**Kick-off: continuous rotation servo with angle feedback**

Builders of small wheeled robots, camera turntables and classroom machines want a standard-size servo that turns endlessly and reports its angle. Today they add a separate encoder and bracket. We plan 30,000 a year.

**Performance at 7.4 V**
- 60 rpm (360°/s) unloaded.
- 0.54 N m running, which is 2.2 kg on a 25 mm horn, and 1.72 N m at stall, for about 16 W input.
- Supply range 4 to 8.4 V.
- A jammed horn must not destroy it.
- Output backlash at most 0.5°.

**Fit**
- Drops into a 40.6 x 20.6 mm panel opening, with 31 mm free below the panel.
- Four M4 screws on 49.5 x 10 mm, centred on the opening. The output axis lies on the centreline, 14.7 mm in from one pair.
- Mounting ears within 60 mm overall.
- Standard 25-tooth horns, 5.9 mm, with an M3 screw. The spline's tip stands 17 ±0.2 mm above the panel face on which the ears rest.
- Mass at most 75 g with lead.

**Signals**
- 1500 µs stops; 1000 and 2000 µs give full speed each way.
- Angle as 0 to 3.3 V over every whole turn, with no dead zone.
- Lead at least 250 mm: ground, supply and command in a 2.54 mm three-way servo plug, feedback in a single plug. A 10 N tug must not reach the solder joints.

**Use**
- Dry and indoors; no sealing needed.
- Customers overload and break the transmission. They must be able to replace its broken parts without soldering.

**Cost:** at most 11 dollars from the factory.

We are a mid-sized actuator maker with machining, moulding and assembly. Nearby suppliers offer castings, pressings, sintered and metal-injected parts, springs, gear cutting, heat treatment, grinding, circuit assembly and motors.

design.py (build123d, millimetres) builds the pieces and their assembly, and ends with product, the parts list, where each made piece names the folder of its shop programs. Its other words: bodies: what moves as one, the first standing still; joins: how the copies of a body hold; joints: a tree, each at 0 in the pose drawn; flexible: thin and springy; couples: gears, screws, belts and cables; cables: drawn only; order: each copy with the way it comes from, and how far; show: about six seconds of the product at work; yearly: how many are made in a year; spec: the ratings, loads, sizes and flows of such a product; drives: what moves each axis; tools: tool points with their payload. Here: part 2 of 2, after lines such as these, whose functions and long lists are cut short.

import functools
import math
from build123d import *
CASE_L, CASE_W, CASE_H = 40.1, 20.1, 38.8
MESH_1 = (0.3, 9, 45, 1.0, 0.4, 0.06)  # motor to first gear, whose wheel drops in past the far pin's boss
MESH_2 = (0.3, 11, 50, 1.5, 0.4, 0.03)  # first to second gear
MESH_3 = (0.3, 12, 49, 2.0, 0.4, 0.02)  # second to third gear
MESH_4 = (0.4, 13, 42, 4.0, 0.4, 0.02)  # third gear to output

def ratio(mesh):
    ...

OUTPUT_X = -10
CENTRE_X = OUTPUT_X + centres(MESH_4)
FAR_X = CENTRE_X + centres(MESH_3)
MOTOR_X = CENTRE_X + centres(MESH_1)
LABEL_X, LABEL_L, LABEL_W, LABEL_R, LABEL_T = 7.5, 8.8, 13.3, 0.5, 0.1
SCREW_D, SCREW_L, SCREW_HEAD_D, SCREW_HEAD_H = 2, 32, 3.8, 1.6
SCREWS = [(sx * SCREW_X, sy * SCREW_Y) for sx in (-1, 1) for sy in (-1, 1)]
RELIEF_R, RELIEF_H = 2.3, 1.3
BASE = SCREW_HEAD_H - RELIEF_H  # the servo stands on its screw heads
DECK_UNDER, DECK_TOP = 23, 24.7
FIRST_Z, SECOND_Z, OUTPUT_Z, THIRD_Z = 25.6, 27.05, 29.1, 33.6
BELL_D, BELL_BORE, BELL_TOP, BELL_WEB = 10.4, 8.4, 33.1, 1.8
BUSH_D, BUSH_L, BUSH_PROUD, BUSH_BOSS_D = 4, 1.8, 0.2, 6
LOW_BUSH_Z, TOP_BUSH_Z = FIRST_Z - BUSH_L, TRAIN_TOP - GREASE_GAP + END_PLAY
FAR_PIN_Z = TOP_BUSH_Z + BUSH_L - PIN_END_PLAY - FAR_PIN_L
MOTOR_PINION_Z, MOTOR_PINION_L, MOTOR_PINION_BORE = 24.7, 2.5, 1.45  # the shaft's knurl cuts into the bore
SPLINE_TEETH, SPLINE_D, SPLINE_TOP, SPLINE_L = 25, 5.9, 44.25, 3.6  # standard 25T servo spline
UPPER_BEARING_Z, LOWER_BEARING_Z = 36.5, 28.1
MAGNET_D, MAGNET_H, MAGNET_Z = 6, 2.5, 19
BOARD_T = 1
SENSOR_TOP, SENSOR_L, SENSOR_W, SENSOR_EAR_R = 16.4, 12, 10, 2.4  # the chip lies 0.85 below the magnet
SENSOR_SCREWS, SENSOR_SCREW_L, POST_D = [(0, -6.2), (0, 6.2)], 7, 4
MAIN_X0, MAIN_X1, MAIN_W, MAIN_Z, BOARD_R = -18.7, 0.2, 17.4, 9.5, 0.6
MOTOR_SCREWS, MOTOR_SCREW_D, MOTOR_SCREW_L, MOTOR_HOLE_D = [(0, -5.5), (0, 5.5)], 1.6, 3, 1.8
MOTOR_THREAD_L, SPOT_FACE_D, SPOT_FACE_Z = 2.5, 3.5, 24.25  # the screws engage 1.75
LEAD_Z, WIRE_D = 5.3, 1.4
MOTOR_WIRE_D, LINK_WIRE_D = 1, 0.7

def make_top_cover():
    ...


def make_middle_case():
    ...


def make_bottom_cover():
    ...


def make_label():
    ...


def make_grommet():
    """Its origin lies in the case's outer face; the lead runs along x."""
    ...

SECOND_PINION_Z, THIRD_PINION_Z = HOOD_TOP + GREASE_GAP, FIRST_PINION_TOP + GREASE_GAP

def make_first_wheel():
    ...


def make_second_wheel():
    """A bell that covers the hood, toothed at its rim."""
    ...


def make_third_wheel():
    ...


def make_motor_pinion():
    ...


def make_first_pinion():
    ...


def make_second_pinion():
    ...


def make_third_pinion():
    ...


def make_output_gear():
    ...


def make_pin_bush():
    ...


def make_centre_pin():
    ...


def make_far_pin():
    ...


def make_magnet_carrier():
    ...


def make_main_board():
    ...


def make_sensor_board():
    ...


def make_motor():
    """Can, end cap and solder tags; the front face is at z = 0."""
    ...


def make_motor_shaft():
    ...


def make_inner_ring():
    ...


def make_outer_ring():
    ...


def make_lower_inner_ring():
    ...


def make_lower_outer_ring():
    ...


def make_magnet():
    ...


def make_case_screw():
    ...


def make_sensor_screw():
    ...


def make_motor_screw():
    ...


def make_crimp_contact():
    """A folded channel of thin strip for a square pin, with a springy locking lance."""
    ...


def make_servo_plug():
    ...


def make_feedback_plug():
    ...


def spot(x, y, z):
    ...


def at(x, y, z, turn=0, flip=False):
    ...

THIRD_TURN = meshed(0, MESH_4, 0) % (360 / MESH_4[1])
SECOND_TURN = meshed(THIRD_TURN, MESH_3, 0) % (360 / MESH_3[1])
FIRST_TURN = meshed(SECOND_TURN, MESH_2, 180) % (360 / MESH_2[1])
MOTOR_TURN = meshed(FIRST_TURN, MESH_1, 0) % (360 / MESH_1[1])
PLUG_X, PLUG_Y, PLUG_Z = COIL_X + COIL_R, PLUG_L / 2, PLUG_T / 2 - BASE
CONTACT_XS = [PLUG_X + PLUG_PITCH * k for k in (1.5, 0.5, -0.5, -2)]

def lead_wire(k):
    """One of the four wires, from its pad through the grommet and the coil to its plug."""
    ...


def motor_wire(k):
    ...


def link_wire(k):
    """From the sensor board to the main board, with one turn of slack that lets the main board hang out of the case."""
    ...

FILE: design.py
if __name__ == "__main__":
    bush, contact = make_pin_bush(), make_crimp_contact()
    case_screw, sensor_screw, motor_screw = make_case_screw(), make_sensor_screw(), make_motor_screw()
    assembly = Compound(children=[
        at(0, 0, 0) * make_middle_case(),  # Middle case-1
        at(0, 0, 0) * make_top_cover(),  # Top cover-1
        at(0, 0, 0) * make_bottom_cover(),  # Bottom cover-1
        at(LABEL_X, 0, CASE_H - LABEL_T) * make_label(),  # Label-1
        at(-CASE_L / 2, 0, LEAD_Z) * make_grommet(),  # Grommet-1
        *[at(x, y, RELIEF_H, flip=True) * case_screw for x, y in SCREWS],  # Case screw
        at(MOTOR_X, 0, DECK_UNDER) * make_motor(),  # Motor-1
        at(MOTOR_X, 0, DECK_UNDER) * make_motor_shaft(),  # Motor shaft-1
        *[at(MOTOR_X + x, y, SPOT_FACE_Z) * motor_screw for x, y in MOTOR_SCREWS],  # Motor screw
        at(MOTOR_X, 0, MOTOR_PINION_Z, MOTOR_TURN) * make_motor_pinion(),  # Motor pinion-1
        at(CENTRE_X, 0, FIRST_Z, FIRST_TURN) * make_first_wheel(),  # First wheel-1
        at(CENTRE_X, 0, FIRST_Z, FIRST_TURN) * make_first_pinion(),  # First pinion-1
        at(FAR_X, 0, SECOND_Z, SECOND_TURN) * make_second_wheel(),  # Second wheel-1
        at(FAR_X, 0, SECOND_PINION_Z, SECOND_TURN) * make_second_pinion(),  # Second pinion-1
        at(CENTRE_X, 0, THIRD_Z, THIRD_TURN) * make_third_wheel(),  # Third wheel-1
        at(CENTRE_X, 0, THIRD_PINION_Z, THIRD_TURN) * make_third_pinion(),  # Third pinion-1
        at(OUTPUT_X, 0, OUTPUT_Z) * make_output_gear(),  # Output gear-1
        at(CENTRE_X, 0, LOW_BUSH_Z) * make_centre_pin(),  # Centre pin-1
        at(FAR_X, 0, FAR_PIN_Z) * make_far_pin(),  # Far pin-1
        at(CENTRE_X, 0, LOW_BUSH_Z + BUSH_L, flip=True) * bush,  # Pin bush-1
        *[at(x, 0, TOP_BUSH_Z) * bush for x in (CENTRE_X, FAR_X)],  # Pin bush
        at(OUTPUT_X, 0, UPPER_BEARING_Z) * make_inner_ring(),  # Inner ring-1
        at(OUTPUT_X, 0, UPPER_BEARING_Z) * make_outer_ring(),  # Outer ring-1
        at(OUTPUT_X, 0, LOWER_BEARING_Z) * make_lower_inner_ring(),  # Lower inner ring-1
        at(OUTPUT_X, 0, LOWER_BEARING_Z) * make_lower_outer_ring(),  # Lower outer ring-1
        at(OUTPUT_X, 0, MAGNET_Z) * make_magnet_carrier(),  # Magnet carrier-1
        at(OUTPUT_X, 0, MAGNET_Z) * make_magnet(),  # Magnet-1
        at(OUTPUT_X, 0, SENSOR_TOP - BOARD_T) * make_sensor_board(),  # Sensor board-1
        *[at(OUTPUT_X + x, y, SENSOR_TOP - BOARD_T, flip=True) * sensor_screw for x, y in SENSOR_SCREWS],  # Sensor screw
        at(0, 0, MAIN_Z) * make_main_board(),  # Main board-1
        at(CONTACT_XS[1], PLUG_Y, PLUG_Z) * make_servo_plug(),  # Servo plug-1
        at(CONTACT_XS[3], PLUG_Y, PLUG_Z) * make_feedback_plug(),  # Feedback plug-1
        *[at(x, PLUG_Y, PLUG_Z) * contact for x in CONTACT_XS],  # Crimp contact
    ])

UP, DOWN = [0, 0, 1], [0, 0, -1]
CASE_PLASTIC = {"material": "PA6-GF30", "finish": "#232628 plastic"}
GEAR_STEEL = {"material": "alloy steel 42CrMo4", "finish": "bright steel"}  # tempered to 30 HRC, for flanks that bear 950 MPa at most
# Case-hardened to 58 HRC. The last two meshes bear 1600 MPa at stall, or 2300 as the centre pin bends by 2 mrad, of 2400; their roots 760 MPa, of 900 for good.
HARD_STEEL = {"material": "case-hardening steel 16MnCr5", "finish": "bright steel"}
MOTOR = "brushed iron-core DC motor 17 x 20, 7.4 V, 20000 rpm, 7.7 mNm at 2.44 A, knurled shaft 1.5"
MR106, ISO618_6 = "ball bearing MR106, open, 6 x 10 x 2.5", "ball bearing 618/6, open, 6 x 13 x 3.5"

product = {
    "name": "Continuous-rotation feedback servo",
    "yearly": 30000,
    "pieces": {
        "Middle case": {"folder": "middle_case", **CASE_PLASTIC},
        "Top cover": {"folder": "top_cover", **CASE_PLASTIC},
        "Bottom cover": {"folder": "bottom_cover", **CASE_PLASTIC},
        "Label": {"folder": "label", "material": "PET", "finish": "#0c0c0c plastic"},
        "Grommet": {"folder": "grommet", "material": "TPE", "finish": "black rubber"},
        "Motor pinion": {"folder": "motor_pinion", **GEAR_STEEL},
        "First wheel": {"folder": "first_wheel", **GEAR_STEEL},
        "First pinion": {"folder": "first_pinion", **GEAR_STEEL},
        "Second wheel": {"folder": "second_wheel", **HARD_STEEL},
        "Second pinion": {"folder": "second_pinion", **HARD_STEEL},
        "Third wheel": {"folder": "third_wheel", **HARD_STEEL},
        "Third pinion": {"folder": "third_pinion", **HARD_STEEL},
        "Output gear": {"folder": "output_gear", **HARD_STEEL},  # sorted by tooth thickness in steps of 0.005; each case gets the thickest that runs freely
        "Centre pin": {"folder": "centre_pin", "material": "bearing steel 100Cr6", "finish": "steel"},
        "Far pin": {"folder": "far_pin", "material": "bearing steel 100Cr6", "finish": "steel"},
        "Pin bush": {"folder": "pin_bush", "material": "brass C360", "finish": "brass"},
        "Magnet carrier": {"folder": "magnet_carrier", "material": "PA6", "finish": "white plastic"},
        "Main board": {"folder": "main_board", "material": "FR4", "finish": "green plastic"},
        "Sensor board": {"folder": "sensor_board", "material": "FR4", "finish": "green plastic"},
        "Motor": {"bought": MOTOR, "material": "steel", "finish": "zinc steel", "grams": 20,
                  "threads": [{"male": False, "d": MOTOR_SCREW_D, "pitch": 0.35, "from": [x, y, 0], "to": [x, y, -MOTOR_THREAD_L]} for x, y in MOTOR_SCREWS]},
        "Motor shaft": {"bought": MOTOR, "material": "steel", "finish": "steel", "grams": 0.33},
        "Inner ring": {"bought": MR106, "material": "steel", "finish": "steel", "grams": 0.2},
        "Outer ring": {"bought": MR106, "material": "steel", "finish": "steel", "grams": 0.4},
        "Lower inner ring": {"bought": ISO618_6, "material": "steel", "finish": "steel", "grams": 0.55},
        "Lower outer ring": {"bought": ISO618_6, "material": "steel", "finish": "steel", "grams": 1.35},
        "Magnet": {"bought": "MAGNET 6x2.5"},  # magnetised across its diameter
        "Case screw": {"bought": f"TAPPING {SCREW_D}x{SCREW_L}", "finish": "blackened steel"},
        "Sensor screw": {"bought": f"TAPPING {SCREW_D}x{SENSOR_SCREW_L}", "finish": "stainless steel"},  # A2, which leaves the magnet's field alone
        "Motor screw": {"bought": f"ISO7045 M{MOTOR_SCREW_D}x{MOTOR_SCREW_L}"},  # with a thread-locking patch, which is not drawn
        "Servo plug": {"bought": "servo supply plug housing, keyed, 3 ways at 2.54", "material": "PA6", "finish": "black plastic", "grams": 0.25},
        "Feedback plug": {"bought": "plug housing, 1 way, 2.54", "material": "PA6", "finish": "black plastic", "grams": 0.07},
        "Crimp contact": {"bought": "female crimp contact for a 0.64 square pin, 3 A", "material": "phosphor bronze", "finish": "brass", "grams": 0.1, "flexible": True},  # only its lance springs
    },
    "bodies": {
        "case": ["Middle case-1"],
        "output": ["Output gear-1", "Inner ring-1", "Lower outer ring-1", "Magnet carrier-1", "Magnet-1"],
        "third gear": ["Third wheel-1", "Third pinion-1"],
        "second gear": ["Second wheel-1", "Second pinion-1"],
        "first gear": ["First wheel-1", "First pinion-1"],
        "rotor": ["Motor shaft-1", "Motor pinion-1"],
    },
    "joins": [
        ["Motor pinion-1", "Motor shaft-1", "press"],
        ["First pinion-1", "First wheel-1", "press"],
        ["Second pinion-1", "Second wheel-1", "press"],
        ["Third pinion-1", "Third wheel-1", "press"],
        ["Pin bush-1", "Middle case-1", "press"],
        ["Pin bush-2", "Top cover-1", "press"],
        ["Pin bush-3", "Top cover-1", "press"],
        ["Centre pin-1", "Pin bush-1", "press"],
        ["Far pin-1", "Middle case-1", "press"],
        ["Outer ring-1", "Top cover-1", "press"],
        ["Lower outer ring-1", "Output gear-1", "press"],
        ["Magnet carrier-1", "Output gear-1", "press"],  # only by the spring of the tang's legs, under 1 N, so the gear lifts off it
        ["Magnet carrier-1", "Middle case-1", "snap"],
        ["Magnet-1", "Magnet carrier-1", "glue"],
        ["Label-1", "Top cover-1", "glue"],
        *[[f"Crimp contact-{k + 1}", plug_copy, "snap"] for k, plug_copy in enumerate(["Servo plug-1"] * 3 + ["Feedback plug-1"])],
    ],
    "joints": [
        {"name": "output", "type": "hinge", "on": "case", "moves": "output", "at": spot(OUTPUT_X, 0, UPPER_BEARING_Z), "axis": UP},
        {"name": "third gear", "type": "hinge", "on": "case", "moves": "third gear", "at": spot(CENTRE_X, 0, THIRD_Z), "axis": UP},
        {"name": "second gear", "type": "hinge", "on": "case", "moves": "second gear", "at": spot(FAR_X, 0, BELL_TOP), "axis": UP},
        {"name": "first gear", "type": "hinge", "on": "case", "moves": "first gear", "at": spot(CENTRE_X, 0, FIRST_Z), "axis": UP},
        {"name": "rotor", "type": "hinge", "on": "case", "moves": "rotor", "at": spot(MOTOR_X, 0, DECK_UNDER), "axis": UP},
    ],
    "couples": [
        {"follows": "third gear", "drive": "output", "ratio": -ratio(MESH_4), "between": ["Third pinion-1", "Output gear-1"]},
        {"follows": "second gear", "drive": "third gear", "ratio": -ratio(MESH_3), "between": ["Second pinion-1", "Third wheel-1"]},
        {"follows": "first gear", "drive": "second gear", "ratio": -ratio(MESH_2), "between": ["First pinion-1", "Second wheel-1"]},
        {"follows": "rotor", "drive": "first gear", "ratio": -ratio(MESH_1), "between": ["Motor pinion-1", "First wheel-1"]},
    ],
    # 3.29 mNm/A x (2.44 - 0.11) A = 7.7 mNm; x 299.8 x 0.79 = 1.82 N m at stall, over the rating; 20000 rpm / 299.8 = 67 rpm, held to 60
    "drives": [{"joint": "output", "by": ["Motor-1", "Motor shaft-1"], "rated": 0.54, "peak": 1.72, "speed": 360, "brake": False}],
    "tools": [{"on": "Output gear-1", "at": spot(OUTPUT_X, 0, SPLINE_TOP), "payload_kg": 2.2}],  # the rated load of a 25 long horn, put on the spline's end
    # Supply rails:
    #   VB, 4 to 8.4 V (7.4 rated), 2.2 A at stall: from the host through the servo plug, red and black wires, to J1 of the main board
    #   3.3 V, 15 mA: from regulator U2, for controller U1 and the angle sensor
    # Motor: MOSFET bridge, 5 A, through two red leads. Its two interlocked inputs give forward, reverse, coast and brake, and no state shorts the supply.
    #   U1 brakes before it reverses, and reads the current at shunt R6: after 2 s of stall (11 K in the winding) it cuts the drive
    #   until the command returns to neutral, and it holds the mean current to the rated 0.83 A.
    #   It limits the motor to 2.44 A at any supply voltage, and holds full speed to 60 rpm by the angle sensor.
    # Angle sensor: three thin leads to the main board; its 0 to 3.3 V go to U1 and leave on the orange wire
    # Command: white wire to U1; at 1500 microseconds, and between drive pulses, the bridge shorts the winding to brake it.
    # There is no holding brake, stop button or fan.
    "cables": [
        *[{"d": WIRE_D, "finish": f"{colour} plastic", "through": lead_wire(k)} for k, colour in enumerate(("#151515", "#e01e14", "#f2f2ee", "#f59a14"))],
        *[{"d": MOTOR_WIRE_D, "finish": "#e01e14 plastic", "through": motor_wire(k)} for k in range(2)],
        *[{"d": LINK_WIRE_D, "finish": f"{colour} plastic", "through": link_wire(k)} for k, colour in enumerate(("#151515", "#e01e14", "#f2f2ee"))],
    ],
    "order": [
        {"put": ["Middle case-1"]},
        {"group": "centre pin", "steps": [{"put": ["Pin bush-1"]}, {"put": ["Centre pin-1"], "from": UP, "travel": 5}]},
        {"put": ["@centre pin"], "from": UP, "travel": 10},
        {"put": ["Far pin-1"], "from": UP, "travel": 5},  # pressed with an anvil under the hood, where the motor goes later
        {"group": "carrier", "steps": [{"put": ["Magnet carrier-1"]}, {"put": ["Magnet-1"], "from": DOWN, "travel": 5}]},
        {"put": ["@carrier"], "from": DOWN, "travel": 30},
        {"group": "motor", "steps": [{"put": ["Motor-1", "Motor shaft-1"]}, {"put": ["Motor pinion-1"], "from": UP, "travel": 5}]},
        {"put": ["@motor"], "from": DOWN, "travel": 25},
        {"put": ["Motor screw-1", "Motor screw-2"], "from": UP, "travel": 12},
        # Each compound gear's bore is sized last: once its pinion is pressed in, it is honed through to 2 H6, washed and tried on a gauge pin.
        # The train stacks straight down on its standing pins. Pins, teeth and boss get lithium grease, which is not drawn
        {"group": "first gear", "steps": [{"put": ["First wheel-1"]}, {"put": ["First pinion-1"], "from": UP, "travel": 5}]},
        {"put": ["@first gear"], "from": UP, "travel": 15},
        {"group": "second gear", "steps": [{"put": ["Second wheel-1"]}, {"put": ["Second pinion-1"], "from": UP, "travel": 5}]},
        {"put": ["@second gear"], "from": UP, "travel": 15},
        {"group": "output", "steps": [{"put": ["Output gear-1"]}, {"put": ["Lower inner ring-1", "Lower outer ring-1"], "from": DOWN, "travel": 5}]},  # pressed by its outer ring
        {"put": ["@output"], "from": UP, "travel": 15},
        {"group": "third gear", "steps": [{"put": ["Third wheel-1"]}, {"put": ["Third pinion-1"], "from": DOWN, "travel": 5}]},
        {"put": ["@third gear"], "from": UP, "travel": 20},
        {"group": "cover", "steps": [
            {"put": ["Top cover-1"]},
            {"put": ["Pin bush-2", "Pin bush-3"], "from": DOWN, "travel": 15},
            {"put": ["Inner ring-1", "Outer ring-1"], "from": DOWN, "travel": 15}]},  # pressed by its outer ring
        {"put": ["@cover"], "from": UP, "travel": 20},
        # The case is turned over. The lead, with its grommet on, and the sensor's leads are soldered to the boards first, the motor's leads last.
        {"put": ["Sensor board-1"], "from": DOWN, "travel": 20},
        {"put": ["Sensor screw-1", "Sensor screw-2"], "from": DOWN, "travel": 20},
        {"put": ["Main board-1"], "from": DOWN, "travel": 15},
        {"group": "bottom", "steps": [{"put": ["Bottom cover-1"]}, {"put": ["Grommet-1"], "from": UP, "travel": 10}]},
        {"put": ["@bottom"], "from": DOWN, "travel": 15},
        {"put": [f"Case screw-{k + 1}" for k in range(len(SCREWS))], "from": DOWN, "travel": 35},
        {"put": ["Label-1"], "from": UP, "travel": 10},
        {"put": ["Servo plug-1", "Feedback plug-1"], "from": [0, -1, 0], "travel": 10},
        {"put": [f"Crimp contact-{k + 1}" for k in range(len(CONTACT_XS))], "from": [0, 1, 0], "travel": 15},
    ],
    "show": [
        {"move": {"output": -720}, "seconds": 2.5, "steady": True},
        {"move": {"output": -720}, "seconds": 0.5},
        {"move": {"output": -360}, "seconds": 1.5, "steady": True},
        {"move": {"output": -270}, "seconds": 1.5},
    ],
    "spec": {"grams": 65.5, "size": [None, CASE_W, BASE + SPLINE_TOP], "mates": [["Output gear-1", "M3"]], "volts": 7.4, "watts": 16, "loads": [{"joint": "output", "newton_metres": 1.72}]},
}
